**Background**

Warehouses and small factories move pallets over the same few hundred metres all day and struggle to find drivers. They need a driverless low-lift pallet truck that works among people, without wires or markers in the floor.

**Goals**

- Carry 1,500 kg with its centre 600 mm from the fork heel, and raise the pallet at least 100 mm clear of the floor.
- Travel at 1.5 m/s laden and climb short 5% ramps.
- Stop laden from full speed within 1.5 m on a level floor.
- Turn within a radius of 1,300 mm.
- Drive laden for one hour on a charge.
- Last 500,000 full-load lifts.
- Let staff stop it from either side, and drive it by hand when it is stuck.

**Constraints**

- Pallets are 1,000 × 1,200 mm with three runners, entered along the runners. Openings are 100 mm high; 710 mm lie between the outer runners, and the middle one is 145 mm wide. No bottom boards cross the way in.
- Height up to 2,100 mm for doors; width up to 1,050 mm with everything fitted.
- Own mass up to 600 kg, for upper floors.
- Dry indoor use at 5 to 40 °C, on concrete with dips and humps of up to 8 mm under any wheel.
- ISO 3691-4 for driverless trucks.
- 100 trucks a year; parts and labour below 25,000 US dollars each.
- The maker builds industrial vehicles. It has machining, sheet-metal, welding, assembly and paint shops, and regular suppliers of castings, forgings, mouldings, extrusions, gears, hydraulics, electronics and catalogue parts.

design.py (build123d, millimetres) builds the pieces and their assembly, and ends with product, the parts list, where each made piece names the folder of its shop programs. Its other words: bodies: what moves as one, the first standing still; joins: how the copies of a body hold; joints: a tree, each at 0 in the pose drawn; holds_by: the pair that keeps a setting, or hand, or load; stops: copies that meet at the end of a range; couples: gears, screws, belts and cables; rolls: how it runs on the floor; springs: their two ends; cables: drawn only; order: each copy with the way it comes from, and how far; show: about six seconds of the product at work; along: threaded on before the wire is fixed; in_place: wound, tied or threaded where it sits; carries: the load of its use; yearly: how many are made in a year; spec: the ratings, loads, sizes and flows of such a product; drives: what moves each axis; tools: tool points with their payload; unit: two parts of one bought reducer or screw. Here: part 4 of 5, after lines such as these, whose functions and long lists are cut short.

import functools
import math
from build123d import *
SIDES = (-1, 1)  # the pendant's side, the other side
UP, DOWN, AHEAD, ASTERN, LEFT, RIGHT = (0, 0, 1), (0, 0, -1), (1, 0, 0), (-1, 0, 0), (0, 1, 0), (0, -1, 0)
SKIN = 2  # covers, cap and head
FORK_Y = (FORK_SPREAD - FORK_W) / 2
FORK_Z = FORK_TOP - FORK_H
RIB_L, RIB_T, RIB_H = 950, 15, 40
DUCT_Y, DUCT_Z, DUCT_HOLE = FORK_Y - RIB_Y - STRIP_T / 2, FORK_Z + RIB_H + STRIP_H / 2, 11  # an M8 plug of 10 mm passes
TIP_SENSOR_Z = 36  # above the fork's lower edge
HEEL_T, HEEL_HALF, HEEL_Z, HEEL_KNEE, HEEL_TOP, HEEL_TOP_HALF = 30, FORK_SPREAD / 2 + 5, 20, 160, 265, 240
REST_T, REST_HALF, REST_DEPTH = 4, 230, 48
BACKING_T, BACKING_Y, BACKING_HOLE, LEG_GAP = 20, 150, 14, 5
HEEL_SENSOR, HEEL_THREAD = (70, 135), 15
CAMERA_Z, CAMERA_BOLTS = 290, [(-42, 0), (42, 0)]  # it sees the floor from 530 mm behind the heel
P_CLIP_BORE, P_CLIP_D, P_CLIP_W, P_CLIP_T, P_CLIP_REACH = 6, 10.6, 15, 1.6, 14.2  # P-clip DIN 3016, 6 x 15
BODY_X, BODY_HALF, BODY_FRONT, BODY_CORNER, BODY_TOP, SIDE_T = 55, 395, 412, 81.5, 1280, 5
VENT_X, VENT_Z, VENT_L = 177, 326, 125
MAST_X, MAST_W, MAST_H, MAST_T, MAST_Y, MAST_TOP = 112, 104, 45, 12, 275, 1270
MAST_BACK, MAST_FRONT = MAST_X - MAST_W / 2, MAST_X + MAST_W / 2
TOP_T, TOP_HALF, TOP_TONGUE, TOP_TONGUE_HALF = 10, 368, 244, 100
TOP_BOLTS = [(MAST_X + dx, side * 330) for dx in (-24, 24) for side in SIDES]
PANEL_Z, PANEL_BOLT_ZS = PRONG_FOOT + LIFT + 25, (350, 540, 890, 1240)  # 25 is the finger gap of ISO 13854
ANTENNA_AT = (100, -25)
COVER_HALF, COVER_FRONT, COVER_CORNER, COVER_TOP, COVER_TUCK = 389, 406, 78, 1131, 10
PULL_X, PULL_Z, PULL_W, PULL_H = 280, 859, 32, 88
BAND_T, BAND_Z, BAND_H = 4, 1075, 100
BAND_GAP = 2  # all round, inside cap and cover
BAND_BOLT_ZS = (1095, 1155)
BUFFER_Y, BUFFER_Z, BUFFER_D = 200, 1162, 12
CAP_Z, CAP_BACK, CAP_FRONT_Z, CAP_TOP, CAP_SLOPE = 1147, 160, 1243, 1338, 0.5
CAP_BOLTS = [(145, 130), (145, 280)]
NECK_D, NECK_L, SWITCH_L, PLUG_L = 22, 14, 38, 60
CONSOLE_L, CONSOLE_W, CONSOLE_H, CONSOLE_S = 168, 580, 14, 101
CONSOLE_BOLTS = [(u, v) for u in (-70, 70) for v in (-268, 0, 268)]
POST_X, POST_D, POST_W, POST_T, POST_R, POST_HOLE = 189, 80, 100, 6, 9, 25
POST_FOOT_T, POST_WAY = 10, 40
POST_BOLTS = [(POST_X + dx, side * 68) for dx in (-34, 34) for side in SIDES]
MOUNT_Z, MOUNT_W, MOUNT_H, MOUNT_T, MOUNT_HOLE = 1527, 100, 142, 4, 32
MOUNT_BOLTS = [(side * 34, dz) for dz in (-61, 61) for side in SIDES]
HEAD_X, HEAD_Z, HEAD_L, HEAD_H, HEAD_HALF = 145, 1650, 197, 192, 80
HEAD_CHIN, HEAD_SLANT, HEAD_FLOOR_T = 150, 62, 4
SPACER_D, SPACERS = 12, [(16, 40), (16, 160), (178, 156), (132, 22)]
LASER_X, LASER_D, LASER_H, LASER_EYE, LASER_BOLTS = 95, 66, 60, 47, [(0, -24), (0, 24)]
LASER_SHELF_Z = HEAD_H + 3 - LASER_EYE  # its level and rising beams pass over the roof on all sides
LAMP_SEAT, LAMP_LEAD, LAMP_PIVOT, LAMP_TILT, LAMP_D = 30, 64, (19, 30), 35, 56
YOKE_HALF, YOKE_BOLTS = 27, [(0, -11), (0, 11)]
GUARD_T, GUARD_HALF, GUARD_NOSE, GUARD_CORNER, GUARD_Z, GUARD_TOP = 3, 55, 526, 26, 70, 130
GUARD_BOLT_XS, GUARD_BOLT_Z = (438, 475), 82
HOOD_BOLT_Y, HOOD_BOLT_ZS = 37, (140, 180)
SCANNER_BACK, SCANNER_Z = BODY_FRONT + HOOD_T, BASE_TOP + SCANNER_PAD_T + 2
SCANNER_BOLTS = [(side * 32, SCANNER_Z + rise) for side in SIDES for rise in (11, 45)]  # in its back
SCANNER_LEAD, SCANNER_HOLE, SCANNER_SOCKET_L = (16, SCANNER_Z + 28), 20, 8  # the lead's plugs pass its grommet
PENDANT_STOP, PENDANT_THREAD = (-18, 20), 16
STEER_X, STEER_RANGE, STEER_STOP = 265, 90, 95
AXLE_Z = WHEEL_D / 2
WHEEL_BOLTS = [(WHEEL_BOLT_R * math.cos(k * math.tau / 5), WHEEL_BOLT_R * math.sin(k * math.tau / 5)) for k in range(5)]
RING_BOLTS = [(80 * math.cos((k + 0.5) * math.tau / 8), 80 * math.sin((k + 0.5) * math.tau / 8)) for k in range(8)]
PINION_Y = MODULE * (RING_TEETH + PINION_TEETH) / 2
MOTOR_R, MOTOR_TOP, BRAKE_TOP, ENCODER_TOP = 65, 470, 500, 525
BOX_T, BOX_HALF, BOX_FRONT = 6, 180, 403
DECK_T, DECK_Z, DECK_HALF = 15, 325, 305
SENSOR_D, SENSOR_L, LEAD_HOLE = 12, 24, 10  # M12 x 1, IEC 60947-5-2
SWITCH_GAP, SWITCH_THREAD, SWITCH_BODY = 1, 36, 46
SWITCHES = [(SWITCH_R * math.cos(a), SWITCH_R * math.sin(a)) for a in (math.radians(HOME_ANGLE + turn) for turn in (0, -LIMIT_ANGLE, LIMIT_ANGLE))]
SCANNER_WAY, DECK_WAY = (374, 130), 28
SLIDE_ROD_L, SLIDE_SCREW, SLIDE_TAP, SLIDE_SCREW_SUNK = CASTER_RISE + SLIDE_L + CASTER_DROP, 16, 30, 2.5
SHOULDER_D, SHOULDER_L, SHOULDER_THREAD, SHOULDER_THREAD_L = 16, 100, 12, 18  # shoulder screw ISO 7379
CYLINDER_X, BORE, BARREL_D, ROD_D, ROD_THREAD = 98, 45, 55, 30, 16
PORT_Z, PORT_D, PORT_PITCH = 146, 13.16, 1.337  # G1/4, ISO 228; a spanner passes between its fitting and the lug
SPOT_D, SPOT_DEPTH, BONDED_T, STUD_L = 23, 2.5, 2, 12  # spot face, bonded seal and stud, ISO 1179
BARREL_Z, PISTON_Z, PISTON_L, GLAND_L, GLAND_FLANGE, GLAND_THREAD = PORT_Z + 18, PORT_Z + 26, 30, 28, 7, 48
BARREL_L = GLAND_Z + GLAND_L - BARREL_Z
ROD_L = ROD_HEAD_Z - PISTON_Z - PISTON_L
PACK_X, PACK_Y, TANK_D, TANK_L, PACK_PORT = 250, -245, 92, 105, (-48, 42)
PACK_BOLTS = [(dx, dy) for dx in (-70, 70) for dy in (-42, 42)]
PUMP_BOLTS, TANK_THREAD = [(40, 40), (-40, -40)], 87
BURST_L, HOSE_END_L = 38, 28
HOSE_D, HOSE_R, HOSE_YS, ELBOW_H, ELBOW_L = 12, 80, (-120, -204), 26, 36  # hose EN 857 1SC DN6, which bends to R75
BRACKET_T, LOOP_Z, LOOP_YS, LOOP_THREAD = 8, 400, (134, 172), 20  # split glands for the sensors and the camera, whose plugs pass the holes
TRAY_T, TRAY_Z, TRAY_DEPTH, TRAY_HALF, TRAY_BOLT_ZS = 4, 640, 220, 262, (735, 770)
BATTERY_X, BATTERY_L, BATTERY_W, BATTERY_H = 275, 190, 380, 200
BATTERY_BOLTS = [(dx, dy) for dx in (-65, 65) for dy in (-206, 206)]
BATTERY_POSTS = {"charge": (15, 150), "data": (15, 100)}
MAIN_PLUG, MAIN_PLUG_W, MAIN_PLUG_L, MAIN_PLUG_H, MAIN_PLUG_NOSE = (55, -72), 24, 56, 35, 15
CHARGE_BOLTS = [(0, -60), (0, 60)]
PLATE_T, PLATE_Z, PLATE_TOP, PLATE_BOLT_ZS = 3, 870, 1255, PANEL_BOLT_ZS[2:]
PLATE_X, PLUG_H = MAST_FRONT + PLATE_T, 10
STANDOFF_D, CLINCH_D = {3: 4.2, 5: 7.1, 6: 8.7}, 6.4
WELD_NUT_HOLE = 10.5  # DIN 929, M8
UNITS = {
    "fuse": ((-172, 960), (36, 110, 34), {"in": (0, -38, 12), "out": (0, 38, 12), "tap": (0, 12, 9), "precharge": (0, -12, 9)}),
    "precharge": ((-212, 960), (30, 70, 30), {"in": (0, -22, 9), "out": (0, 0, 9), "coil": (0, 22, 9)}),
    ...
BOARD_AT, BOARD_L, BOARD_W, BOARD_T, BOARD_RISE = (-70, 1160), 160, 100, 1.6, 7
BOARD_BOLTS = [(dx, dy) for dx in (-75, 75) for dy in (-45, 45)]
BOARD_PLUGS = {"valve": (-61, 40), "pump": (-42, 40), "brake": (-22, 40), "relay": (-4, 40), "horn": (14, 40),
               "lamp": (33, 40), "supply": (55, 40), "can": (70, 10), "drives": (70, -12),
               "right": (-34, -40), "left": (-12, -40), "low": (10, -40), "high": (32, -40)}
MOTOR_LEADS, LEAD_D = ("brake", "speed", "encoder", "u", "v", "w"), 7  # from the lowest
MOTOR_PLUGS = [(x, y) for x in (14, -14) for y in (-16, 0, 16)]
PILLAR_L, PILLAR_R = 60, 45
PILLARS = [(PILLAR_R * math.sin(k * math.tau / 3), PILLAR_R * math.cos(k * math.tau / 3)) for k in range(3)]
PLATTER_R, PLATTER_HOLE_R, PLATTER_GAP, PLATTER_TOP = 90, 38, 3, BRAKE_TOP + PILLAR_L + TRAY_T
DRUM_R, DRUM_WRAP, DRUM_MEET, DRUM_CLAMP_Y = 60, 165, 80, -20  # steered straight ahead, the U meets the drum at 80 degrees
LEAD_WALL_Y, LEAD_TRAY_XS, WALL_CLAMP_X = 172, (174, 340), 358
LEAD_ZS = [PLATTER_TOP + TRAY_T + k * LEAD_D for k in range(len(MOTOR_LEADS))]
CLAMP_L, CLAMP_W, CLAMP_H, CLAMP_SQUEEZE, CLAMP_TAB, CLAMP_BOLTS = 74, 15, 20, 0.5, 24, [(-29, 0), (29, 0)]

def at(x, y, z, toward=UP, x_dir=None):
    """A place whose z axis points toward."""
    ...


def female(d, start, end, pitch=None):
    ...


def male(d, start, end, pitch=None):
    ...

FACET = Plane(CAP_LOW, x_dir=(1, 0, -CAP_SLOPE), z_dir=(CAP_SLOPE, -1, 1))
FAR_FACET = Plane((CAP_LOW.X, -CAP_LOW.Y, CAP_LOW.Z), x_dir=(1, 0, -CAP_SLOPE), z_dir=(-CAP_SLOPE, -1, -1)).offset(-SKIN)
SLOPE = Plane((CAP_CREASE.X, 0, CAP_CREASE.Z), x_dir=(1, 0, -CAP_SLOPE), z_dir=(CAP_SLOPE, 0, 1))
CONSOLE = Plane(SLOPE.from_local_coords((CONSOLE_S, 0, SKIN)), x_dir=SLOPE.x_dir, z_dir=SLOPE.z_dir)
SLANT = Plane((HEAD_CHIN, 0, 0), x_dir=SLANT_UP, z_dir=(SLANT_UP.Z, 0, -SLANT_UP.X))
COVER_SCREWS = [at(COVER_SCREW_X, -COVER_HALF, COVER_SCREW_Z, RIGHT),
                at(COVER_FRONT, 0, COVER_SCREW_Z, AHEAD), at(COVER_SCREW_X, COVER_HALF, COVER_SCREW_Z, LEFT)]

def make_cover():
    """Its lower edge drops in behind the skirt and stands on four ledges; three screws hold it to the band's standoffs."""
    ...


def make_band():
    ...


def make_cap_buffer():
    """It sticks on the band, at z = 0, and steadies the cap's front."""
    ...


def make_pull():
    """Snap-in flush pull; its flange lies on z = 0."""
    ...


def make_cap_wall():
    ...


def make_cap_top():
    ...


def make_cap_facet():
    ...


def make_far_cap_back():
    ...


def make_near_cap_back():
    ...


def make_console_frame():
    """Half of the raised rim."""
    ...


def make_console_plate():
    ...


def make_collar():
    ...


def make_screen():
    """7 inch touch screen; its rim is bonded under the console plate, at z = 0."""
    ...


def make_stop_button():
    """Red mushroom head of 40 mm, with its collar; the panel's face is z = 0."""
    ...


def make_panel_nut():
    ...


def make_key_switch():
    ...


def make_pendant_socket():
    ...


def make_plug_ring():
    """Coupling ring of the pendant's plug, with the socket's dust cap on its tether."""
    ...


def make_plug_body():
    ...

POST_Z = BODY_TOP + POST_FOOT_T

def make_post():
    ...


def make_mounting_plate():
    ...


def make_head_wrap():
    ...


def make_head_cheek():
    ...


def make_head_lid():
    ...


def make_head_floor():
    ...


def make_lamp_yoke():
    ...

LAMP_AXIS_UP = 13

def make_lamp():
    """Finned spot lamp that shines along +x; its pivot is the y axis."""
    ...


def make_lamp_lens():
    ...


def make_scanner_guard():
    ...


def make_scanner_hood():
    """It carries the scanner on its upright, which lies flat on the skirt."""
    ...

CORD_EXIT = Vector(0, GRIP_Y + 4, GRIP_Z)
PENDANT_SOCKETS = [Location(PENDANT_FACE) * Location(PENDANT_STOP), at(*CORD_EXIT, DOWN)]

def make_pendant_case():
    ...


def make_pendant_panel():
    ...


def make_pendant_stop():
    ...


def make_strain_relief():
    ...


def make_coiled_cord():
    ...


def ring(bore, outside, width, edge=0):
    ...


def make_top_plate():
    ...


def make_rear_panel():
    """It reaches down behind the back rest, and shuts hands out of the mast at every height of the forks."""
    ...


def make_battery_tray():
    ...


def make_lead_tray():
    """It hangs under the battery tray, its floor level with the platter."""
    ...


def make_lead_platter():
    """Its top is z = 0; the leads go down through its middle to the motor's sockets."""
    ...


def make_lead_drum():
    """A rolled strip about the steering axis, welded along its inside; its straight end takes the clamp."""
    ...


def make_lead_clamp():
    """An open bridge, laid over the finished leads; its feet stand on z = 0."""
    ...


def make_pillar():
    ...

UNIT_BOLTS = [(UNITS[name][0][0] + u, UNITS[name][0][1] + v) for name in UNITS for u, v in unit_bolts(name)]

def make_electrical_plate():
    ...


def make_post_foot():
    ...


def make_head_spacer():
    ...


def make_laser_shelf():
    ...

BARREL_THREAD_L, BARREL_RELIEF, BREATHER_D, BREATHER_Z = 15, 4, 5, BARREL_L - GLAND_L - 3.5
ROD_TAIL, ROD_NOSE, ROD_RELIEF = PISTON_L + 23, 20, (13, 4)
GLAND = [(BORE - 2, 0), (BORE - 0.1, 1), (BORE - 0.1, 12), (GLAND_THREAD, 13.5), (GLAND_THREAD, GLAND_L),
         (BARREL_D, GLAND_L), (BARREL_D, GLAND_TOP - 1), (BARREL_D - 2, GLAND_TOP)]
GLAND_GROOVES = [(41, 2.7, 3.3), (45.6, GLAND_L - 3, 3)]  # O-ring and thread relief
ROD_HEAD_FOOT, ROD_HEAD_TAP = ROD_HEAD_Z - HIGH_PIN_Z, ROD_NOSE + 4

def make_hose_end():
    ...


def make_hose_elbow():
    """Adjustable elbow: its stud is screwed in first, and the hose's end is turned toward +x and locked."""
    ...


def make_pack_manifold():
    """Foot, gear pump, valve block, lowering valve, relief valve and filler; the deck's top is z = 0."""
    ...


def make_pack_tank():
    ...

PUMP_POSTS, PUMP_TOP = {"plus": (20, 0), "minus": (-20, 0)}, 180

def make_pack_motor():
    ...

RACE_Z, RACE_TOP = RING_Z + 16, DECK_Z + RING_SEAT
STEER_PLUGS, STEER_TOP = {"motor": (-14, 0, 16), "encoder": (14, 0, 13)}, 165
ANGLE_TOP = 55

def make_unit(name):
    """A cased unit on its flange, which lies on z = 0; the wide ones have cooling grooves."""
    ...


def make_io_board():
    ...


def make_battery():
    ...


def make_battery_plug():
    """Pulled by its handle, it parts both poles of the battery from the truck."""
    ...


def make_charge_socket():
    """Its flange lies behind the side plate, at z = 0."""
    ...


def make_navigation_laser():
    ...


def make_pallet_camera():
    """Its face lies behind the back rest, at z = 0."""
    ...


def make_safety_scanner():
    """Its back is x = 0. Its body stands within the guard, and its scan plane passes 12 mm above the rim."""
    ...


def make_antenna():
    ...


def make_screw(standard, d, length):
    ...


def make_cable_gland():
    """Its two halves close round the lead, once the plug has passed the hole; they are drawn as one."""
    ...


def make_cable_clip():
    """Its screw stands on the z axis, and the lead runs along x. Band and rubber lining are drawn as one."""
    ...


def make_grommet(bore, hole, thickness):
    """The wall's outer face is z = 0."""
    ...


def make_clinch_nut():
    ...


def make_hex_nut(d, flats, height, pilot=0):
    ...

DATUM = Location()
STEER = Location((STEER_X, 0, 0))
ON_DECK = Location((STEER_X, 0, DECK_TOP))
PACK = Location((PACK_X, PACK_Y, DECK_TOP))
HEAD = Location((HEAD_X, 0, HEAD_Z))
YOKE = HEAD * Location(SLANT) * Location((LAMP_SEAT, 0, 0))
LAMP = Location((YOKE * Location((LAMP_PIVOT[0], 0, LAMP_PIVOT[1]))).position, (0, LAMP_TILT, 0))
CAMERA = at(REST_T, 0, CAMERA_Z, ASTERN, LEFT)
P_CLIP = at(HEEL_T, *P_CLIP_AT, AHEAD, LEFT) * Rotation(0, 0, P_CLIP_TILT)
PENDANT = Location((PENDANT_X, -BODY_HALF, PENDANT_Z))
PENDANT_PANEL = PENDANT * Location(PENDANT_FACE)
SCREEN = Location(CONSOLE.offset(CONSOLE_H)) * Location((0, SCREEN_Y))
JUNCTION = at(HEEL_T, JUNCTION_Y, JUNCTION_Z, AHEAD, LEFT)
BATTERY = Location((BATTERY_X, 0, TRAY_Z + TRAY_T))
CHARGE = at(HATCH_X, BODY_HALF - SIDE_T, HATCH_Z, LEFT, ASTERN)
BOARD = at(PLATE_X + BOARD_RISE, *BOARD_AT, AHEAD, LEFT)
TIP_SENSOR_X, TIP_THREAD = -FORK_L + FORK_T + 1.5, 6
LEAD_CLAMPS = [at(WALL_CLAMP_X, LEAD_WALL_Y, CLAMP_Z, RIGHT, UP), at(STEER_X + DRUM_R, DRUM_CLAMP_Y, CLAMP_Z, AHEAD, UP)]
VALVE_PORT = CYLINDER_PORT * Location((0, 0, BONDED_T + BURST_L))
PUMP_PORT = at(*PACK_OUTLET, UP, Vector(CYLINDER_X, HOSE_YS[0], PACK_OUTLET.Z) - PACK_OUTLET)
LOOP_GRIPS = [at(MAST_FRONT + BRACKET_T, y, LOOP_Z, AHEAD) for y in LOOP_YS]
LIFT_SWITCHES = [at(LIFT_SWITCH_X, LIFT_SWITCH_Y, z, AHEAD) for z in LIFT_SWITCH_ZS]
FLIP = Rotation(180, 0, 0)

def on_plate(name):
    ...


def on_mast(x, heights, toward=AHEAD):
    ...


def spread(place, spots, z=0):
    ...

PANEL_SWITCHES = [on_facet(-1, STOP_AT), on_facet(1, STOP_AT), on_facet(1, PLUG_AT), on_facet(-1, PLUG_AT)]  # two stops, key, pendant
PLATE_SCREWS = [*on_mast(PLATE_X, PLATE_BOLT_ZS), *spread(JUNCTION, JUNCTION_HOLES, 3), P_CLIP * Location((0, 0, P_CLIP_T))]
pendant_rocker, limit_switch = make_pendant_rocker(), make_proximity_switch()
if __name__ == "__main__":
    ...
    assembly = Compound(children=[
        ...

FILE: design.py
        VALVE_PORT * Location((0, 0, BONDED_T)) * make_hose_end(),  # Hose end
        PUMP_PORT * Location((0, 0, BONDED_T)) * make_hose_elbow(),  # Hose elbow
        PACK * make_pack_manifold(),  # Pump manifold
        PACK * make_pack_tank(),  # Oil tank
        PACK * make_pack_motor(),  # Pump motor
        *[place * make_screw("ISO4762", 6, 20) for place in spread(PACK, PUMP_BOLTS, 58)],  # Pump screw
        *[place * make_screw("ISO4762", 8, 25) for place in spread(PACK, PACK_BOLTS, 10)],  # Pack screw
        Location((MAST_FRONT, 0, TRAY_Z)) * make_battery_tray(),  # Battery tray
        *[place * make_screw("ISO4762", 8, 16) for place in on_mast(MAST_FRONT + TRAY_T, TRAY_BOLT_ZS) + spread(BATTERY, BATTERY_BOLTS, 4)],  # Tray screw
        *[place * FLIP * make_hex_nut(8, 14, 6.5, WELD_NUT_HOLE - 0.1) for place in spread(BATTERY, BATTERY_BOLTS, -TRAY_T)],  # Weld nut
        DATUM * make_lead_tray(),  # Lead tray
        *[place * make_pillar() for place in spread(STEER, PILLARS, BRAKE_TOP)],  # Pillar
        STEER * Location((0, 0, PLATTER_TOP)) * make_lead_platter(),  # Lead platter
        STEER * make_lead_drum(),  # Lead drum
        *[place * make_screw("ISO7380", 5, 12) for place in spread(STEER, PILLARS, PLATTER_TOP)],  # Platter screw
        *[place * make_lead_clamp() for place in LEAD_CLAMPS],  # Lead clamp
        *[spot * make_screw("ISO4762", 5, 25) for place in LEAD_CLAMPS for spot in spread(place, CLAMP_BOLTS, CLAMP_H)],  # Clamp screw
        *[place * make_cable_gland() for place in LOOP_GRIPS],  # Signal cable gland
        BATTERY * make_battery(),  # Battery
        BATTERY * Location((*MAIN_PLUG, BATTERY_H)) * make_battery_plug(),  # Battery plug
        CHARGE * make_charge_socket(),  # Charge socket
        *[place * make_screw("ISO7380", 5, 16) for place in spread(CHARGE, CHARGE_BOLTS, SIDE_T)],  # Socket screw
        Location((MAST_FRONT, 0, 0)) * make_electrical_plate(),  # Electrical plate
        on_plate("fuse") * make_unit("fuse"),  # Fuse holder
        *[on_plate(name) * make_unit("main") for name in ("main", "pump")],  # Contactor
        on_plate("traction") * make_unit("traction"),  # Traction drive
        on_plate("steering") * make_unit("steering"),  # Steering drive
        on_plate("steering fuse") * make_unit("steering fuse"),  # Steering fuse holder
        on_plate("pump fuse") * make_unit("pump fuse"),  # Pump fuse holder
        on_plate("precharge") * make_unit("precharge"),  # Precharge relay
        on_plate("safety") * make_unit("safety"),  # Safety controller
        on_plate("computer") * make_unit("computer"),  # Computer
        on_plate("converter") * make_unit("converter"),  # Converter
        on_plate("horn") * make_unit("horn"),  # Horn
        *[at(PLATE_X + 3, y, z, AHEAD) * make_screw("ISO4762", 5, 8) for y, z in UNIT_BOLTS],  # Unit screw
        *[at(MAST_FRONT, y, z, ASTERN) * make_clinch_nut() for y, z in UNIT_BOLTS],  # Unit nut
        *[place * ring(3, STANDOFF_D[3], PLATE_T + BOARD_RISE) for place in spread(BOARD, BOARD_BOLTS, -PLATE_T - BOARD_RISE)],  # Board standoff
        BOARD * make_io_board(),  # IO board
        *[place * make_screw("ISO4762", 3, 8) for place in spread(BOARD, BOARD_BOLTS, BOARD_T)],  # Board screw
        *[place * make_screw("ISO4762", 6, 12) for place in PLATE_SCREWS],  # Plate screw
        Location((0, 0, BODY_TOP)) * make_top_plate(),  # Top plate
        *[place * make_screw("ISO10642", 8, 20) for place in spread(DATUM, TOP_BOLTS, BODY_TOP)],  # Top screw
        Location((*ANTENNA_AT, BODY_TOP)) * make_antenna(),  # Antenna
        Location((POST_X, 0, BODY_TOP)) * make_grommet(34, POST_WAY, TOP_T),  # Post grommet
        Location((MAST_BACK, 0, 0)) * make_rear_panel(),  # Rear panel
        *[place * make_screw("ISO7380", 6, 10) for place in on_mast(MAST_BACK - SKIN, PANEL_BOLT_ZS, ASTERN)],  # Panel screw
        Location((POST_X, 0, BODY_TOP)) * make_post_foot(),  # Post foot
        Location((POST_X, 0, POST_Z)) * make_post(),  # Post
        *[place * make_screw("ISO4762", 8, 20) for place in spread(DATUM, POST_BOLTS, POST_Z)],  # Post screw
        at(POST_X + POST_D / 2, 0, MOUNT_Z, AHEAD, LEFT) * make_mounting_plate(),  # Mounting plate
        *[at(POST_X + POST_D / 2 + MOUNT_T, y, MOUNT_Z + z, AHEAD) * make_screw("ISO4017", 6, 10) for y, z in MOUNT_BOLTS],  # Mounting bolt
        HEAD * make_head_floor(),  # Head floor

        Location((POST_X, 0, HEAD_Z + HEAD_FLOOR_T)) * make_grommet(34, POST_WAY, HEAD_FLOOR_T),  # Head grommet
        HEAD * make_head_wrap(),  # Head wrap
        HEAD * Location((0, SKIN - HEAD_HALF, 0)) * make_head_cheek(),  # Head cheek
        HEAD * Location((0, HEAD_HALF, 0)) * make_head_lid(),  # Head lid
        *[HEAD * at(x, HEAD_HALF - SKIN, z, LEFT) * make_head_spacer() for x, z in SPACERS],  # Head spacer
        HEAD * Location((LASER_X, 0, LASER_SHELF_Z)) * make_laser_shelf(),  # Laser shelf
        HEAD * Location((LASER_X, 0, LASER_SHELF_Z)) * make_navigation_laser(),  # Navigation laser
        *[HEAD * at(LASER_X + x, y, LASER_SHELF_Z - HEAD_FLOOR_T, DOWN) * make_screw("ISO4762", 4, 12) for x, y in LASER_BOLTS],  # Laser screw
        CAMERA * make_pallet_camera(),  # Pallet camera
        *[place * make_screw("ISO10642", 4, 10) for place in spread(CAMERA, CAMERA_BOLTS, REST_T)],  # Camera screw
        P_CLIP * make_cable_clip(),  # Cable clip
        *[HEAD * at(x, HEAD_HALF, z, LEFT) * make_screw("ISO7380", 5, 10) for x, z in SPACERS],  # Lid screw
        *[place * FLIP * make_clinch_nut() for place in spread(YOKE, YOKE_BOLTS, -SKIN)],  # Yoke nut
        HEAD * Location(SLANT) * Location((LAMP_LEAD, 0, 0)) * make_grommet(5.2, LEAD_HOLE, SKIN),  # Lamp grommet
        YOKE * make_lamp_yoke(),  # Lamp yoke
        *[place * make_screw("ISO7380", 5, 6) for place in spread(YOKE, YOKE_BOLTS, SKIN)],  # Yoke screw
        *[LAMP * at(0, side * YOKE_HALF, 0, (0, side, 0)) * make_screw("ISO7380", 5, 10) for side in SIDES],  # Lamp screw
        LAMP * make_lamp(),  # Spot lamp
        LAMP * at(54, 0, LAMP_AXIS_UP, AHEAD) * make_lamp_lens(),  # Lamp lens
        at(BODY_FRONT, *SCANNER_LEAD, AHEAD) * make_grommet(16, SCANNER_HOLE, SIDE_T),  # Scanner grommet
        Location((SCANNER_BACK, 0, 0)) * make_safety_scanner(),  # Safety scanner
        *[at(BODY_FRONT, y, z, ASTERN) * make_screw("ISO10642", 5, 10) for y, z in SCANNER_BOLTS],  # Scanner screw
        DATUM * make_scanner_hood(),  # Scanner hood
        *[at(SCANNER_BACK, side * HOOD_BOLT_Y, z, AHEAD) * make_screw("ISO7380", 5, 10) for side in SIDES for z in HOOD_BOLT_ZS],  # Hood screw
        DATUM * make_scanner_guard(),  # Scanner guard
        *[at(x, side * GUARD_HALF, GUARD_BOLT_Z, (0, side, 0)) * make_screw("ISO7380", 6, 10) for side in SIDES for x in GUARD_BOLT_XS],  # Guard screw
        DATUM * make_band(),  # Band
        *[place * make_screw("ISO4762", 6, 16) for place in on_mast(PLATE_X + BAND_T, BAND_BOLT_ZS)],  # Band screw
        *[place * Location((0, 0, -SKIN - BAND_GAP - BAND_T)) * ring(6, STANDOFF_D[6], BAND_T + BAND_GAP) for place in COVER_SCREWS],  # Cover standoff
        *[at(COVER_FRONT - SKIN - BAND_GAP, side * BUFFER_Y, BUFFER_Z, ASTERN) * make_cap_buffer() for side in SIDES],  # Cap buffer
        DATUM * make_cap_wall(),  # Cap wall
        DATUM * make_cap_top(),  # Cap top
        *[Location(plane) * make_cap_facet() for plane in (FACET, FAR_FACET)],  # Cap facet
        DATUM * make_near_cap_back(),  # Near cap back
        DATUM * make_far_cap_back(),  # Far cap back
        *[Location((x, side * y, BODY_TOP + SKIN)) * make_screw("ISO7380", 6, 10) for side in SIDES for x, y in CAP_BOLTS],  # Cap screw
        *[Location(CONSOLE) * Rotation(0, 0, turn) * make_console_frame() for turn in (0, 180)],  # Console frame
        *[place * ring(5, STANDOFF_D[5], SKIN + CONSOLE_H) for place in spread(Location(CONSOLE), CONSOLE_BOLTS, -SKIN)],  # Console standoff
        Location(CONSOLE.offset(CONSOLE_H)) * make_console_plate(),  # Console plate
        *[place * make_screw("ISO4762", 5, 10) for place in spread(Location(CONSOLE), CONSOLE_BOLTS, CONSOLE_H + SKIN)],  # Console screw
        SCREEN * make_screen(),  # Screen
        Location((0, 0, CAP_TOP)) * make_collar(),  # Collar
        *[place * make_stop_button() for place in PANEL_SWITCHES[:2]],  # Stop button
        PANEL_SWITCHES[2] * make_key_switch(),  # Key switch
        PANEL_SWITCHES[3] * make_pendant_socket(),  # Pendant socket
        *[place * Location((0, 0, -SKIN - 5)) * make_panel_nut() for place in PANEL_SWITCHES],  # Panel nut
        DATUM * make_cover(),  # Cover
        *[at(PULL_X, side * COVER_HALF, PULL_Z, (0, side, 0), AHEAD) * make_pull() for side in SIDES],  # Flush pull
        *[place * make_screw("ISO7380", 6, 10) for place in COVER_SCREWS],  # Cover screw
        PENDANT * make_pendant_case(),  # Pendant case
        PENDANT_PANEL * make_pendant_panel(),  # Pendant panel
        PENDANT_PANEL * Location((*PENDANT_STOP, 1.5)) * make_pendant_stop(),  # Pendant stop
        *[PENDANT_PANEL * Location((u, v, 1.5), turn) * pendant_rocker for u, v, turn in ((15, 21, 0), (16, -15, 0), (-16, -15, 90))],  # Pendant rocker
        PENDANT * Location(CORD_EXIT) * make_strain_relief(),  # Strain relief
        PENDANT * make_coiled_cord(),  # Coiled cord
        PANEL_SWITCHES[3] * make_plug_ring(),  # Plug ring
        PANEL_SWITCHES[3] * make_plug_body(),  # Plug body
    ])


# ---------------------------------------------------------------- harness
def point(place, x=0, y=0, z=0):
    return (place * Location((x, y, z))).position


def waypoint(body, place, way):
    return [body, [round(v, 2) for v in place], [round(v, 3) for v in way]]


def run(d, corners, body="frame", radius=None):
    """A cable's points along straights between corners, each corner bent round."""
    corners = [Vector(c) for c in corners]
    ways = [(b - a).normalized() for a, b in zip(corners, corners[1:])]
    points = [(corners[0], ways[0])]
    for corner, before, after in zip(corners[1:], ways, ways[1:]):
        reach = (radius or 3.4 * d) * math.tan(math.radians(before.get_angle(after)) / 2)
        points += [(corner - before * reach, before), (corner + after * reach, after)]
    points.append((corners[-1], ways[-1]))
    return [waypoint(body, place, way) for place, way in points]


def socket(unit, name):
    if unit == "board":
        return point(BOARD, *BOARD_PLUGS[name], BOARD_T)
    _, (_, _, depth), sockets = UNITS[unit]
    return point(on_plate(unit), *sockets[name][:2], depth + PLUG_H)


def link(d, finish, start, end, layer):
    """From socket to socket on the electrical plate, in a layer before it."""
    a, b = socket(*start), socket(*end)
    return {"d": d, "finish": finish, "through": run(d, [a, (layer, a.Y, a.Z), (layer, b.Y, b.Z), b])}


def lead(d, finish, start, tail, layer, loop=()):
    """From a socket out to its layer, across it to the tail's corners, and on to a loop on a moving body."""
    a = socket(*start)
    return {"d": d, "finish": finish, "through": run(d, [a, (layer, a.Y, a.Z), *tail]) + list(loop)}


def drop(d, finish, start, tail, layer, lane, level, loop=(), slant=0):
    """Down a lane beside the battery, then at one level to the tail's first corner."""
    a = socket(*start)
    return lead(d, finish, start, [(layer, lane, a.Z - slant), (layer, lane, level), (*tuple(tail[0])[:2], level), *tail], layer, loop)


def to_motor(finish, start, layer, lane):
    """Down a lane, through the tray's clamp, along its wall and round the U; then round the drum, through its clamp and down to the socket."""
    k = MOTOR_LEADS.index(start[1])
    z, x, y, front, turn = LEAD_ZS[k], STEER_X + MOTOR_PLUGS[k][0], MOTOR_PLUGS[k][1], WALL_CLAMP_X + 36, DRUM_CLAMP_Y - 46
    outer, inner = LEAD_WALL_Y - LEAD_D / 2, DRUM_R + LEAD_D / 2
    axis, meet = Vector(STEER_X, 0, z), Vector(AHEAD).rotate(Axis.Z, DRUM_MEET)
    radius = (outer - inner * meet.Y) / (1 + meet.Y)
    centre = axis + meet * (inner + radius)
    tail = [(layer, lane, socket(*start).Z), (layer, lane, z), (front, outer + 55, z), (front, outer, z), (centre.X, outer, z)]
    loop = [waypoint("frame", centre - (radius, 0, 0), RIGHT), waypoint("frame", axis + meet * inner, meet.cross(Vector(UP)))]
    fast = [(STEER_X + inner, 0, z), (STEER_X + inner, turn, z), (x, turn, z), (x, y, z), (x, y, ENCODER_TOP + PLUG_H)]
    return lead(LEAD_D, finish, start, tail, layer, loop + run(LEAD_D, fast, "steered"))


def to_carriage(d, finish, start, grip, loop, layer, lane, level):
    return drop(d, finish, start, [point(grip, z=44), point(grip, z=-BRACKET_T - 4)], layer, lane, level, loop)


def from_battery(finish, end, side):
    a, b = point(BATTERY, MAIN_PLUG[0], MAIN_PLUG[1] + side * MAIN_PLUG_L / 4, BATTERY_H + MAIN_PLUG_H), socket(*end)
    return lead(9, finish, end, [(a.X, a.Y, b.Z), a], a.X)


def to_head(d, finish, start, spot, tail, layer, level):
    a, (x, y) = socket(*start), (POST_X + spot[0], spot[1])
    return lead(d, finish, start, [(layer, y, level), (x, y, level), (x, y, Vector(tail[0]).Z), *tail], layer)


def to_facet(d, finish, start, place, depth, layer):
    return lead(d, finish, start, [point(place, z=-depth - 6 * d), point(place, z=-depth)], layer)


def to_junction(start, way, u):
    plug = point(JUNCTION, u, -30, 14)
    return {"d": 3.5, "finish": GREY, "through": run(3.5, [start, *way, (plug.X, plug.Y, way[-1][2]), plug], "carriage")}


def fork_lead(side, u):
    """From the tip straight through the duct and the heel plate."""
    start, y, x = (TIP_SENSOR_X + SENSOR_L, side * FORK_Y, FORK_Z + TIP_SENSOR_Z), side * DUCT_Y, HEEL_T + BACKING_T + 14
    return to_junction(start, [(start[0] + 25, *start[1:]), (-RIB_L - 20, y, DUCT_Z), (x, y, DUCT_Z), (x, y, HEEL_KNEE - 7)], u)


RED, BLACK, ORANGE, GREY, GREEN, VIOLET = "red plastic", "black rubber", "orange plastic", "grey plastic", "green plastic", "#6a3d9a plastic"
CELL = {name: point(BATTERY, *post, BATTERY_H + PLUG_H) for name, post in BATTERY_POSTS.items()}
PUMP = {name: point(PACK, *post, PUMP_TOP + PLUG_H) for name, post in PUMP_POSTS.items()}
STEERING = {name: point(ON_DECK, x, y + PINION_Y, STEER_TOP + PLUG_H) for name, (x, y, _) in STEER_PLUGS.items()}
HOME, LEFT_LIMIT, RIGHT_LIMIT = (point(ON_DECK, x, y, SWITCH_BODY - DECK_T) for x, y in SWITCHES)
LOW_SWITCH, HIGH_SWITCH = (point(place, z=SWITCH_BODY) for place in LIFT_SWITCHES)
HOSE_LOW, HOSE_HIGH = point(VALVE_PORT, z=BONDED_T + HOSE_END_L), point(PUMP_PORT, ELBOW_L, 0, BONDED_T + ELBOW_H)
MOTOR_LAYERS = (301, 331, 361)
LAMP_TAIL = point(LAMP, -8, 0, LAMP_AXIS_UP)
LAMP_WAY = point(HEAD * Location(SLANT), LAMP_LEAD)
LASER_PLUG, CAMERA_PLUG = point(HEAD, LASER_X, 0, LASER_SHELF_Z - 8), point(CAMERA, z=-30)
# The camera's lead has a free length of 225 between switch bracket and clip
CAMERA_LOOP = run(6, [*[point(P_CLIP, x, P_CLIP_REACH, P_CLIP_D / 2) for x in (P_CLIP_W / 2, -20)], CAMERA_PLUG + (38, 0, 0), CAMERA_PLUG], "carriage")
SCANNER_PLUG, CHARGE_PLUG, PILOT_PLUG = Vector(SCANNER_BACK - SCANNER_SOCKET_L, *SCANNER_LEAD), point(CHARGE, z=-34), point(CHARGE, 0, -22, -34)

# Rails
#   48 V, 100 A: battery, battery plug, fuse, main contactor; from there the traction drive (45 A rated, 90 A peak) in 16 mm2, the pump
#   contactor (25 A) behind its own 35 A fuse in 10 mm2, and the steering drive (12 A) behind its own 20 A fuse in 2.5 mm2.
#   48 V, 5 A: the precharge relay fills the drives' capacitors through 22 ohm (2.5 A at most) for 0.5 s before the main contactor closes.
#   48 V, 25 A: the charge socket, to the battery's protection.
#   24 V, 8 A: the fuse holder's 10 A tap, key switch, converter; from there the computer, the safety controller and the I/O board.
#   24 V, 1.1 A, switched: lowering valve and pump contactor, from the I/O board through one relay output of the safety controller and back.
#   24 V, 1 A, switched: the brake alone, through a second relay output. No rail is joined to the chassis.
# Traction drive: drive motor, by three single cores of 10 mm2, and its encoder. Steering drive: steering servo and its encoder.
# I/O board: brake, lowering valve and pump contactor on the switched rails; lamp, horn and four proximity switches, which stay live in a stop.
# Computer: navigation laser, pallet camera, screen and antenna; by CAN the board, both drives and the battery's gauge.
# Safety controller: both stop buttons, pendant, scanner, steering angle and the home switch that it is checked against, the drive encoder's
# second output, the fork and heel sensors (by the junction box), the charge socket's pilot contacts and the main contactor's mirror contact.
# It sets the scanner's field by speed and angle, holds travel with the forks leading to 0.3 m/s, and allows none while the charger is plugged in.
# At a stop it takes the torque off both drives and drops the main contactor and both switched rails: the brake closes in 40 ms, the pump
# stops and the lowering valve shuts, whatever the computer does.
cables = [
    from_battery(RED, ("fuse", "in"), -1),
    from_battery(BLACK, ("traction", "minus"), 1),
    link(4, RED, ("fuse", "precharge"), ("precharge", "in"), 231),
    link(4, RED, ("precharge", "out"), ("traction", "precharge"), 300),
    link(9, RED, ("fuse", "out"), ("main", "in"), 321),
    link(9, RED, ("main", "out"), ("traction", "plus"), 276),
    link(7, RED, ("traction", "pump"), ("pump fuse", "in"), 267),
    link(7, RED, ("pump fuse", "out"), ("pump", "in"), 342),
    link(7, RED, ("traction", "feed"), ("steering fuse", "in"), 255),
    link(4, RED, ("steering fuse", "out"), ("steering", "plus"), 237),
    link(4, BLACK, ("steering", "minus"), ("traction", "steering"), 249),
    drop(7, RED, ("pump", "out"), [(PACK_X - 26, PACK_Y - 105, VENT_Z - 75), (PACK_X + 40, PACK_Y - 80, VENT_Z - 75),
                                   (PACK_X + 40, PACK_Y - 80, PUMP["plus"].Z + 35), PUMP["plus"] + (0, 0, 35), PUMP["plus"]], 339, -311, 536),
    drop(7, BLACK, ("traction", "return"), [PUMP["minus"]], 255, -287, 608),
    *[to_motor(ORANGE, ("traction", phase), layer, 270) for phase, layer in zip("uvw", MOTOR_LAYERS)],
    to_motor(GREEN, ("traction", "encoder"), MOTOR_LAYERS[0], 281),
    to_motor("yellow plastic", ("safety", "speed"), MOTOR_LAYERS[1], 281),
    to_motor(GREY, ("board", "brake"), MOTOR_LAYERS[2], 281),
    drop(7, ORANGE, ("steering", "motor"), [STEERING["motor"]], 264, 287, 541),
    drop(6, GREEN, ("steering", "encoder"), [STEERING["encoder"]], 243, 281, 551),
    drop(5, GREEN, ("safety", "angle"), [point(ON_DECK, 0, -PINION_Y, ANGLE_TOP + PLUG_H)], 264, -269, 572),
    drop(4, GREY, ("board", "valve"), [point(PACK, 85, 0, 60)], 267, -290, 593),
    drop(4, "yellow plastic", ("safety", "home"), [HOME], 282, 272, 506),
    drop(4, GREY, ("board", "right"), [RIGHT_LIMIT], 246, -284, 536),
    drop(4, GREY, ("board", "left"), [LEFT_LIMIT], 288, 314, 473),
    drop(4, GREY, ("board", "low"), [LOW_SWITCH + (35, 0, 0), LOW_SWITCH], 276, 293, 572),
    drop(4, GREY, ("board", "high"), [HIGH_SWITCH + (20, 0, 0), HIGH_SWITCH], 228, 269, 611, slant=100),
    to_carriage(6, "yellow plastic", ("safety", "forks"), LOOP_GRIPS[0], [["carriage", list(point(JUNCTION, z=32)), list(ASTERN)]], 342, 281, 530),
    to_carriage(6, GREEN, ("computer", "camera"), LOOP_GRIPS[1], CAMERA_LOOP, 255, 287, 521),
    drop(4, "yellow plastic", ("safety", "pilot"), [PILOT_PLUG + (0, -20, 0), PILOT_PLUG], 282, 320, 545),
    drop(5, "yellow plastic", ("safety", "scanner"),
         [(*SCANNER_WAY, SCANNER_PLUG.Z), (BOX_FRONT - 13, 60, SCANNER_PLUG.Z), (BOX_FRONT - 13, *SCANNER_LEAD), SCANNER_PLUG], 309, 284, 515),
    to_facet(4, RED, ("fuse", "tap"), PANEL_SWITCHES[2] * Location((0, -4, 0)), SWITCH_L, 339),
    to_facet(4, RED, ("converter", "plus"), PANEL_SWITCHES[2] * Location((0, 4, 0)), SWITCH_L, 231),
    link(4, BLACK, ("converter", "minus"), ("traction", "ground"), 243),
    link(5, BLACK, ("converter", "computer"), ("computer", "supply"), 252),
    link(5, BLACK, ("converter", "safety"), ("safety", "supply"), 264),
    link(5, BLACK, ("converter", "board"), ("board", "supply"), 258),
    link(5, "yellow plastic", ("safety", "relay"), ("board", "relay"), 276),
    lead(4, VIOLET, ("computer", "battery"), [(CELL["data"].X, CELL["data"].Y, 1040), CELL["data"]], CELL["data"].X),
    link(4, VIOLET, ("computer", "can"), ("board", "can"), 249),
    link(4, VIOLET, ("board", "drives"), ("traction", "can"), 243),
    link(4, VIOLET, ("traction", "link"), ("steering", "link"), 249),
    link(5, GREEN, ("computer", "link"), ("safety", "link"), 270),
    link(4, "yellow plastic", ("safety", "coil"), ("main", "coil"), 261),
    link(4, "yellow plastic", ("safety", "mirror"), ("main", "mirror"), 264),
    link(4, "yellow plastic", ("safety", "precharge"), ("precharge", "coil"), 264),
    link(4, "yellow plastic", ("safety", "steering"), ("steering", "enable"), 264),
    link(4, "yellow plastic", ("safety", "enable"), ("traction", "enable"), 267),
    link(4, GREY, ("board", "pump"), ("pump", "coil"), 258),
    link(4, GREY, ("board", "horn"), ("horn", "in"), 324),
    to_facet(4, "yellow plastic", ("safety", "near stop"), PANEL_SWITCHES[0], SWITCH_L, 258),
    to_facet(4, "yellow plastic", ("safety", "far stop"), PANEL_SWITCHES[1], SWITCH_L, 261),
    to_facet(5, BLACK, ("safety", "pendant"), PANEL_SWITCHES[3], NECK_L, 270),
    to_facet(5, BLACK, ("computer", "screen"), SCREEN, 34, 249),
    lead(3, BLACK, ("computer", "antenna"), [(246, ANTENNA_AT[1], PLATE_TOP - 18), (*ANTENNA_AT, PLATE_TOP - 18), (*ANTENNA_AT, MAST_TOP)], 246),
    to_head(5, GREEN, ("computer", "laser"), (-4, 10), [(LASER_PLUG.X, 0, HEAD_Z + 45), LASER_PLUG], 252, 1263),
    to_head(4, BLACK, ("board", "lamp"), (-4, -10),
            [(LAMP_WAY.X - 60, -10, HEAD_Z + 75), LAMP_WAY - SLANT.z_dir * 20, LAMP_WAY + SLANT.z_dir * 8, LAMP_TAIL], 225, 1263),
    {"d": 8, "finish": BLACK, "through": run(8,
            [CHARGE_PLUG, CHARGE_PLUG + (0, -45, 0), CHARGE_PLUG + (0, -45, 275),
             (CELL["charge"].X, CELL["charge"].Y, CHARGE_PLUG.Z + 275), CELL["charge"]])},
    fork_lead(-1, -18),
    fork_lead(1, 18),
    to_junction((HEEL_T + SENSOR_L, *HEEL_SENSOR),
                [(HEEL_T + SENSOR_L + 16, *HEEL_SENSOR), (HEEL_T + SENSOR_L + 16, HEEL_SENSOR[0], HEEL_SENSOR[1] + 30)], 0),
    # Pressure hose, 1/4 inch, from the pack to the cylinder
    {"d": HOSE_D, "finish": BLACK, "through": run(HOSE_D,
            [HOSE_HIGH, (CYLINDER_X, HOSE_YS[0], HOSE_HIGH.Z), (CYLINDER_X, HOSE_YS[1], PORT_Z), HOSE_LOW], radius=HOSE_R)},
]

# ---------------------------------------------------------------- product
def copies(name, count, first=1):
    return [f"{name}-{k}" for k in range(first, first + count)]


def made(folder, material, finish, threads=()):
    return {"folder": folder, "material": material, "finish": finish, **({"threads": list(threads)} if threads else {})}


def bought(name, finish, grams, material="steel", threads=(), **more):
    return {"bought": name, "finish": finish, "grams": grams, "material": material, **({"threads": list(threads)} if threads else {}), **more}


def put(names, way=None, travel=0):
    names = [names] if isinstance(names, str) else names
    return {"put": names, "from": list(way), "travel": travel} if way else {"put": names}


def each_side(name, travel, per_side=1):
    """The near copies from the near side, then the far ones from the far side."""
    return [put(copies(name, per_side), RIGHT, travel), put(copies(name, per_side, 1 + per_side), LEFT, travel)]


def group(name, *steps):
    return {"group": name, "steps": list(steps)}


def hinge(name, on, place, axis, **more):
    return {"name": name, "type": "hinge", "on": on, "moves": name, "at": list(place), "axis": list(axis), **more}


def joined(how, first, *others):
    return [[first, other, how] for other in others]


def paired(how, first, second, count):
    return [[a, b, how] for a, b in zip(copies(first, count), copies(second, count))]


S235, S355, DC01, CRMO = "mild steel S235", "structural steel S355", "steel DC01", "alloy steel 42CrMo4"
COAL, WHITE, YELLOW, ZINC = "#222428 paint", "#f1f4f7 paint", "#f5b50a plastic", "zinc steel"
DRIVE_UNIT = ("vertical drive unit with slewing ring, spur and bevel gearbox 24:1, motor 48 V 1.5 kW at 3000 rpm, top speed 3100 rpm, "
              "spring brake 24 V 10 N m with hand release, and safety encoder with two outputs")
ROLLER_UNIT = "pallet truck load roller 80 x 70, polyurethane of 92 Shore A cast on a steel core, with two 47 mm seats, 600 kg"
DRIVE_WHEEL = "polyurethane drive wheel 230 x 75"
STEER_UNIT = "servo motor 48 V 400 W with encoder and planetary gearbox 40:1 of size 80, its 20 mm shaft on tapered rollers for 3.5 kN radial"
ANGLE_UNIT = "multi-turn absolute safety encoder 58 mm 24 V, 10 mm shaft with key"
CASTER_UNIT = "swivel castor 75 x 35, polyurethane, 300 kg"
PACK_UNIT = "hydraulic power pack 48 V 0.8 kW, 3 l/min, with check valve, relief valve 115 bar, lowering valve 24 V and flow regulator"
GUIDE_UNIT = "mast roller bearing 30 x 79.3 x 25, sealed, 20 kN"
PENDANT_UNIT = "drive pendant 24 V with stop button, three rockers, magnet holder of 150 N, coiled cord and 12-pole plug"
LAMP_UNIT = "blue LED spot lamp 24 V 10 W"
NECK_THREAD = [male(NECK_D, (0, 0, 0), (0, 0, -NECK_L), 1)]
FACET_OUT = [tuple(FACET.z_dir), tuple(-FAR_FACET.z_dir)]
SWITCH_OUT = [FACET_OUT[0], FACET_OUT[1], FACET_OUT[1], FACET_OUT[0]]
SLOPE_OUT, SLANT_OUT = tuple(SLOPE.z_dir), tuple(SLANT.z_dir)
PENDANT_COPIES = ["Pendant case-1", "Pendant panel-1", "Pendant stop-1", *copies("Pendant rocker", 3), "Strain relief-1"]
STEERED = ["Gear case-1", *copies("Tapered bearing", 2), "Oil seal-1", *copies("Ball bearing", 4),
           "Motor housing-1", "Motor stator-1", "Motor brake-1", "Motor encoder-1", "Ring gear-1"]
HANDS = ("near", "far")


def back(way):
    return tuple(-v for v in way)


def bearing(k):
    return [f"Bearing inner ring-{k}", f"Bearing outer ring-{k}"]


product = {
    "name": "Autonomous pallet truck",
    "yearly": 100,
    "pieces": {
        "Base plate": made("base_plate", S355, COAL),
        "Leg": made("leg", S355, COAL),
        "Rocker stop": made("rocker_stop", S355, COAL),
        "Mast channel": made("mast_channel", S355, COAL),
        "Mast cap": made("mast_cap", S355, COAL),
        "Mast stay": made("mast_stay", S235, COAL),
        "Near side plate": made("near_side_plate", S235, COAL),
        "Far side plate": made("far_side_plate", S235, COAL),
        "Hatch blank": made("hatch_blank", S235, COAL),
        "Lifting lug": made("lifting_lug", S355, COAL),
        "Drive box": made("drive_box", S235, COAL),
        "Drive deck": made("drive_deck", S355, COAL),
        "Deck boss": made("deck_boss", S235, COAL),
        "Cover ledge": made("cover_ledge", S235, COAL),
        "Steering stop": made("steering_stop", S355, COAL),
        "Pinion guard": made("pinion_guard", S235, COAL),
        "Caster bracket": made("caster_bracket", S235, COAL),
        "Cylinder lug": made("cylinder_lug", S355, COAL),
        "Switch bracket": made("switch_bracket", S235, COAL),
        "Scanner pad": made("scanner_pad", S235, COAL),
        "Fork": made("fork", S355, COAL),  # S355MC, which folds at a radius of one thickness
        "Fork rib": made("fork_rib", S355, COAL),
        "Fork doubler": made("fork_doubler", S355, COAL),
        "Duct strip": made("duct_strip", S235, COAL),
        "Fork nose": made("fork_nose", "cast steel", COAL),
        "Tip lens": made("tip_lens", "acrylic", "#d3261c plastic"),
        "Heel plate": made("heel_plate", S355, COAL),
        "Heel backing": made("heel_backing", S355, COAL),
        "Back rest": made("back_rest", S235, COAL),
        "Roller plate": made("roller_plate", S355, COAL),
        "Cross member": made("cross_member", S355, COAL),
        "Stub axle": made("stub_axle", S355, COAL),
        "Thrust pad": made("thrust_pad", "acetal (POM)", "white plastic"),
        "Roller axle": made("roller_axle", CRMO, "blackened steel"),
        "Rocker": made("rocker", S355, ZINC),
        "Pivot pin": made("pivot_pin", CRMO, "blackened steel"),
        "Caster shim": made("caster_shim", S235, ZINC),
        "Caster guide": made("caster_guide", S355, ZINC),
        "Caster rod": made("caster_rod", "hardened shaft steel", "chrome", [female(SLIDE_SCREW, (0, 0, 0), (0, 0, SLIDE_TAP))]),
        "Caster carrier": made("caster_carrier", S235, ZINC),
        "Caster spring": made("caster_spring", "spring steel", "blackened steel"),
        "Steering pinion": made("steering_pinion", CRMO, "blackened steel"),
        "Encoder pinion": made("encoder_pinion", "steel C45", "blackened steel"),
        "Cylinder cap": made("cylinder_cap", S355, COAL),
        "Cylinder barrel": made("cylinder_barrel", S355, COAL, [female(GLAND_THREAD, (0, 0, BARREL_L), (0, 0, BARREL_L - BARREL_THREAD_L), 1.5)]),
        "Piston": made("piston", "steel C45", "steel"),
        "Piston rod": made("piston_rod", "hardened shaft steel", "chrome",
                           [male(ROD_THREAD, (0, 0, -ROD_TAIL), (0, 0, 2 - PISTON_L)),
                            male(ROD_THREAD, (0, 0, ROD_L + ROD_NOSE), (0, 0, ROD_L + ROD_RELIEF[1]))]),
        "Gland": made("gland", "cast iron", "blackened steel", [male(GLAND_THREAD, (0, 0, GLAND[2][1]), (0, 0, GLAND_GROOVES[1][1]), 1.5)]),
        "Rod head": made("rod_head", "steel C45", ZINC, [female(ROD_THREAD, (0, 0, ROD_HEAD_FOOT), (0, 0, ROD_HEAD_FOOT + ROD_HEAD_TAP))]),
        "Cylinder pin": made("cylinder_pin", CRMO, "blackened steel"),
        "Battery tray": made("battery_tray", S235, COAL),

        "Lead tray": made("lead_tray", S235, COAL),
        "Lead platter": made("lead_platter", S235, COAL),
        "Lead drum": made("lead_drum", S235, COAL),
        "Lead clamp": made("lead_clamp", "acetal (POM)", "white plastic"),
        "Electrical plate": made("electrical_plate", "galvanised steel DX51D", ZINC),
        "IO board": made("io_board", "FR4", "green plastic"),
        "Top plate": made("top_plate", S355, COAL),
        "Rear panel": made("rear_panel", DC01, COAL),
        "Post foot": made("post_foot", S235, COAL),
        "Post": made("post", S235, COAL),
        "Mounting plate": made("mounting_plate", S235, COAL),
        "Head floor": made("head_floor", S235, COAL),
        "Head wrap": made("head_wrap", DC01, COAL),
        "Head cheek": made("head_cheek", DC01, COAL),
        "Head lid": made("head_lid", DC01, COAL),
        "Head spacer": made("head_spacer", S235, COAL),
        "Laser shelf": made("laser_shelf", S235, COAL),
        "Lamp yoke": made("lamp_yoke", "stainless steel 304", "stainless steel"),
        "Scanner hood": made("scanner_hood", S355, COAL),
        "Scanner guard": made("scanner_guard", S235, COAL),
        "Band": made("band", S235, COAL),
        "Cap wall": made("cap_wall", DC01, WHITE),
        "Cap top": made("cap_top", DC01, WHITE),
        "Cap facet": made("cap_facet", DC01, WHITE),
        "Near cap back": made("near_cap_back", DC01, WHITE),
        "Far cap back": made("far_cap_back", DC01, WHITE),
        "Console frame": made("console_frame", DC01, WHITE),
        "Console plate": made("console_plate", DC01, COAL),
        "Collar": made("collar", DC01, WHITE),
        "Cover": made("cover", DC01, WHITE),
        "Gear case": bought(DRIVE_UNIT, "#4b5560 paint", 9500, "cast iron"),
        "Output shaft": bought(DRIVE_UNIT, "steel", 1900, threads=[female(10, (u, -18, AXLE_Z + v), (u, -6, AXLE_Z + v)) for u, v in WHEEL_BOLTS]),
        "Tapered bearing": bought(DRIVE_UNIT, "steel", 230),
        "Oil seal": bought(DRIVE_UNIT, "black rubber", 25, "rubber NBR"),
        "Bevel shaft": bought(DRIVE_UNIT, "steel", 1650),
        "Ball bearing": bought(DRIVE_UNIT, "steel", 70),
        "Motor housing": bought(DRIVE_UNIT, "aluminium", 1950, "aluminium"),
        "Motor stator": bought(DRIVE_UNIT, "copper", 5600),
        "Motor rotor": bought(DRIVE_UNIT, "steel", 3600),
        "Motor brake": bought(DRIVE_UNIT, ZINC, 1500, threads=[female(5, (x, y, BRAKE_TOP), (x, y, BRAKE_TOP - 10)) for x, y in PILLARS]),
        "Motor encoder": bought(DRIVE_UNIT, "black plastic", 300, "PA6-GF30"),
        "Ring gear": bought(DRIVE_UNIT, "steel", 2950),
        "Ring race": bought(DRIVE_UNIT, "steel", 2700, threads=[female(8, (x, y, RACE_TOP), (x, y, RACE_TOP - 20)) for x, y in RING_BOLTS]),
        "Wheel rim": bought(DRIVE_WHEEL, "#4b5560 paint", 4700, "cast iron"),
        "Wheel tyre": bought(DRIVE_WHEEL, "#a8322a plastic", 900, "polyurethane"),
        "Steering motor": bought(STEER_UNIT, "#2c2f36 paint", 3700, "aluminium"),
        "Steering shaft": bought(STEER_UNIT, "steel", 200),
        "Angle encoder": bought(ANGLE_UNIT, "aluminium", 350, "aluminium"),
        "Encoder shaft": bought(ANGLE_UNIT, "stainless steel", 55),
        "Caster plate": bought(CASTER_UNIT, ZINC, 700),
        "Caster fork": bought(CASTER_UNIT, ZINC, 420),
        "Caster wheel": bought(CASTER_UNIT, "#a8322a plastic", 550, "polyurethane"),
        "Shoulder screw": bought(f"shoulder screw ISO 7379 {SHOULDER_D} x {SHOULDER_L}, M12, 12.9", "blackened steel", 205,
                                 threads=[male(SHOULDER_THREAD, (0, 0, 0), (0, 0, -SHOULDER_THREAD_L))]),
        "Rod screw": bought("countersunk socket screw ISO 10642 M16 x 40, 10.9", ZINC, 77, threads=[male(SLIDE_SCREW, (0, 0, -8.8), (0, 0, -40))]),
        "Caster bush": bought("wrapped plain bush 30 x 34 x 20, lined with PTFE", "bronze", 31, "bronze"),
        "Pillar": bought("hexagon spacer M5 x 60, male and female", ZINC, 25,
                         threads=[male(5, (0, 0, 0), (0, 0, -8)), female(5, (0, 0, PILLAR_L), (0, 0, PILLAR_L - 10))]),
        "Roller hub": bought(ROLLER_UNIT, "steel", 760),
        "Roller tyre": bought(ROLLER_UNIT, "#b59a90 plastic", 180, "polyurethane"),
        "Guide inner ring": bought(GUIDE_UNIT, "steel", 170),
        "Guide roller": bought(GUIDE_UNIT, "steel", 630),
        "Bearing inner ring": {"bought": "BEARING 6204"},  # 6204-2RS C3, sealed
        "Bearing outer ring": {"bought": "BEARING 6204"},
        "Shim ring": bought("shim ring DIN 988 20 x 28 x 1", "steel", 2),
        "Pad shim": bought("shim ring DIN 988 17 x 24 x 1", "steel", 2),
        "Rocker bush": bought("flanged plain bush 20 x 23 x 11.5, lined with PTFE", "bronze", 13, "bronze"),
        "Pump manifold": bought(PACK_UNIT, "aluminium", 3000, "aluminium",
                                [female(PORT_D, (*PACK_PORT, 50), (*PACK_PORT, 36), PORT_PITCH), male(TANK_THREAD, (0, 0, 0), (0, 0, -12), 2),
                                 *[female(6, (x, y, 50), (x, y, 34)) for x, y in PUMP_BOLTS]]),
        "Oil tank": bought(PACK_UNIT, "#ecebe4 plastic", 550, "HDPE", [female(TANK_THREAD, (0, 0, 0), (0, 0, -16), 2)]),
        "Pump motor": bought(PACK_UNIT, "#2c2f36 paint", 4200),
        "Burst valve": bought("hose-burst valve G1/4, male and female, 350 bar, shuts at 6 l/min", ZINC, 75,
                              threads=[male(PORT_D, (0, 0, 0), (0, 0, -STUD_L), PORT_PITCH),
                                       female(PORT_D, (0, 0, BURST_L), (0, 0, BURST_L - 14), PORT_PITCH)]),
        "Hose end": bought("adapter G1/4 with swivel hose end", ZINC, 55, threads=[male(PORT_D, (0, 0, 0), (0, 0, -STUD_L), PORT_PITCH)]),
        "Hose elbow": bought("adjustable elbow G1/4 with swivel hose end", ZINC, 100,
                             threads=[male(PORT_D, (0, 0, 0), (0, 0, -STUD_L), PORT_PITCH)]),
        "Bonded seal": bought("bonded seal G1/4, steel with an NBR lip", ZINC, 2),
        "Breather": bought("sintered breather plug M5", "brass", 2, "brass", [male(BREATHER_D, (0, 0, 0), (0, 0, -4.5))]),
        "Piston seal": bought("piston seal 45 x 37 x 6", "black rubber", 4, "rubber NBR"),
        "Guide ring": bought("guide strip 8 x 1.55 for a 45 bore", "#7a5230 plastic", 3, "PTFE", flexible=True),
        "Wiper": bought("metal-cased rod wiper 30 x 38 x 5/7", "black rubber", 4, "rubber NBR"),
        "Piston O-ring": {"bought": "ORING 16x2", "material": "rubber NBR"},
        "Gland O-ring": {"bought": "ORING 41x2.5", "material": "rubber NBR"},
        "Piston nut": {"bought": "ISO7040 M16"},
        "Circlip": bought("circlip DIN 471 20", "blackened steel", 2, "spring steel", flexible=True),
        "Battery": bought("lithium iron phosphate battery 48 V 40 Ah with protection, thermistor and charge gauge on CAN", "#2f5d9e paint", 23000),
        "Battery plug": bought("battery plug, two poles, 80 V 120 A, keyed, with handle", "grey plastic", 140, "PC"),
        "Charge socket": bought("charging socket 48 V 25 A with two pilot contacts", "black plastic", 120, "PC",
                                [female(5, (u, v, 0), (u, v, -12)) for u, v in CHARGE_BOLTS]),
        "Fuse holder": bought("fuse holder with fuses 100 A, 10 A and 5 A, 80 V", "black plastic", 180, "PBT-GF30 V0"),
        "Steering fuse holder": bought("fuse holder with fuse 20 A, 80 V", "black plastic", 40, "PBT-GF30 V0"),
        "Pump fuse holder": bought("fuse holder with slow fuse 35 A, 80 V", "black plastic", 40, "PBT-GF30 V0"),
        "Precharge relay": bought("precharge relay 60 V 10 A with resistor 22 ohm 50 W, coil 24 V", "aluminium", 90, "aluminium"),
        "Contactor": bought("contactor 48 V 125 A with mirror contact, coil 24 V", "#3a3a3a plastic", 430, "PBT-GF30 V0"),
        "Traction drive": bought("servo drive 48 V 45 A, 100 A peak, CAN, safe torque off", "#2f5d9e paint", 1200, "aluminium"),
        "Steering drive": bought("servo drive 48 V 12 A, 36 A peak, CAN, safe torque off", "#2f5d9e paint", 550, "aluminium"),
        "Safety controller": bought("safety controller 24 V, PL d, two channels, speed monitor, separate relay outputs 6 A", YELLOW, 400, "PC"),
        "Computer": bought("fanless navigation computer 24 V 35 W with Wi-Fi and CAN", "aluminium", 1100, "aluminium"),
        "Converter": bought("DC/DC converter 48 V to 24 V 200 W", "aluminium", 380, "aluminium"),
        "Horn": bought("sounder 24 V 3 W", "black plastic", 50, "ABS"),
        "Antenna": bought("Wi-Fi puck antenna, M12 stud", "black plastic", 40, "ABS", [male(SENSOR_D, (0, 0, 0), (0, 0, -TOP_T), 1)]),
        "Proximity switch": bought("inductive proximity switch M12 24 V, range 2 mm", "nickel", 30,
                                   "brass", [male(SENSOR_D, (0, 0, 0), (0, 0, SWITCH_THREAD), 1)]),
        "Heel sensor": bought("photoelectric sensor M12 24 V", "nickel", 30, "brass", [male(SENSOR_D, (0, 0, 0), (0, 0, -HEEL_THREAD), 1)]),
        "Tip sensor": bought("short photoelectric sensor M12 24 V with test input, M8 plug", "nickel", 25, "brass",
                             [male(SENSOR_D, (0, 0, 0), (0, 0, -TIP_THREAD), 1)]),
        "Junction box": bought("sensor junction box, 3 ports, 24 V", "grey plastic", 90, "PA6-GF30"),
        "Safety scanner": bought("safety laser scanner 24 V 6 W, type 3, PL d, switched fields to 5 m", "black plastic", 800, "aluminium",
                                 [female(5, (0, y, z), (8, y, z)) for y, z in SCANNER_BOLTS]),
        "Navigation laser": bought("3D navigation laser 24 V 7 W", "#14161c plastic", 270, "aluminium",
                                   [female(4, (x, y, 0), (x, y, 10)) for x, y in LASER_BOLTS]),
        "Pallet camera": bought("depth camera 24 V 4 W", "#14161c plastic", 110, "aluminium",
                                [female(4, (x, y, 0), (x, y, -9)) for x, y in CAMERA_BOLTS]),
        "Spot lamp": bought(LAMP_UNIT, "#17181b paint", 230, "aluminium",
                            [female(5, (0, side * (YOKE_HALF - SKIN), 0), (0, side * 10, 0)) for side in SIDES]),
        "Lamp lens": bought(LAMP_UNIT, "#8d96a3 plastic", 6, "PC"),
        "Screen": bought("touch screen 7 inch 24 V 5 W", "#343a44 plastic", 480, "glass"),
        "Stop button": bought("emergency stop button 22 mm, red mushroom head, two contacts 24 V 3 A", "#e0252b plastic", 45, "PA6", NECK_THREAD),
        "Key switch": bought("key switch 22 mm, 60 V 10 A", "chrome", 45, "zinc", NECK_THREAD),
        "Pendant socket": bought("panel socket 22 mm, 12 poles", "nickel", 35, "zinc", [*NECK_THREAD, male(20, (0, 0, 3), (0, 0, 15), 1)]),
        "Panel nut": bought("panel nut M22 x 1", "black plastic", 3, "PA6", [female(NECK_D, (0, 0, 0), (0, 0, 5), 1)]),
        "Flush pull": bought("snap-in flush pull 100 x 42", "#f3f1ee plastic", 14, "ABS"),
        "Pendant case": bought(PENDANT_UNIT, YELLOW, 420, "ABS",
                               [female(PENDANT_THREAD, point(place), point(place, z=-12), 1.5) for place in PENDANT_SOCKETS]),
        "Pendant panel": bought(PENDANT_UNIT, "#dcdde2 plastic", 25, "aluminium"),
        "Pendant stop": bought(PENDANT_UNIT, "#c4161f plastic", 20, "PA6", [male(PENDANT_THREAD, (0, 0, 0), (0, 0, -10), 1.5)]),
        "Pendant rocker": bought(PENDANT_UNIT, "black plastic", 6, "PA6"),
        "Strain relief": bought(PENDANT_UNIT, "black plastic", 15, "PA6", [male(PENDANT_THREAD, (0, 0, 0), (0, 0, 10), 1.5)]),
        "Coiled cord": bought(PENDANT_UNIT, "black rubber", 90, "TPU"),
        "Plug ring": bought(PENDANT_UNIT, "#ecd021 plastic", 12, "PA6", [female(20, (0, 0, 3), (0, 0, 15), 1)]),
        "Plug body": bought(PENDANT_UNIT, "black plastic", 18, "PA6"),
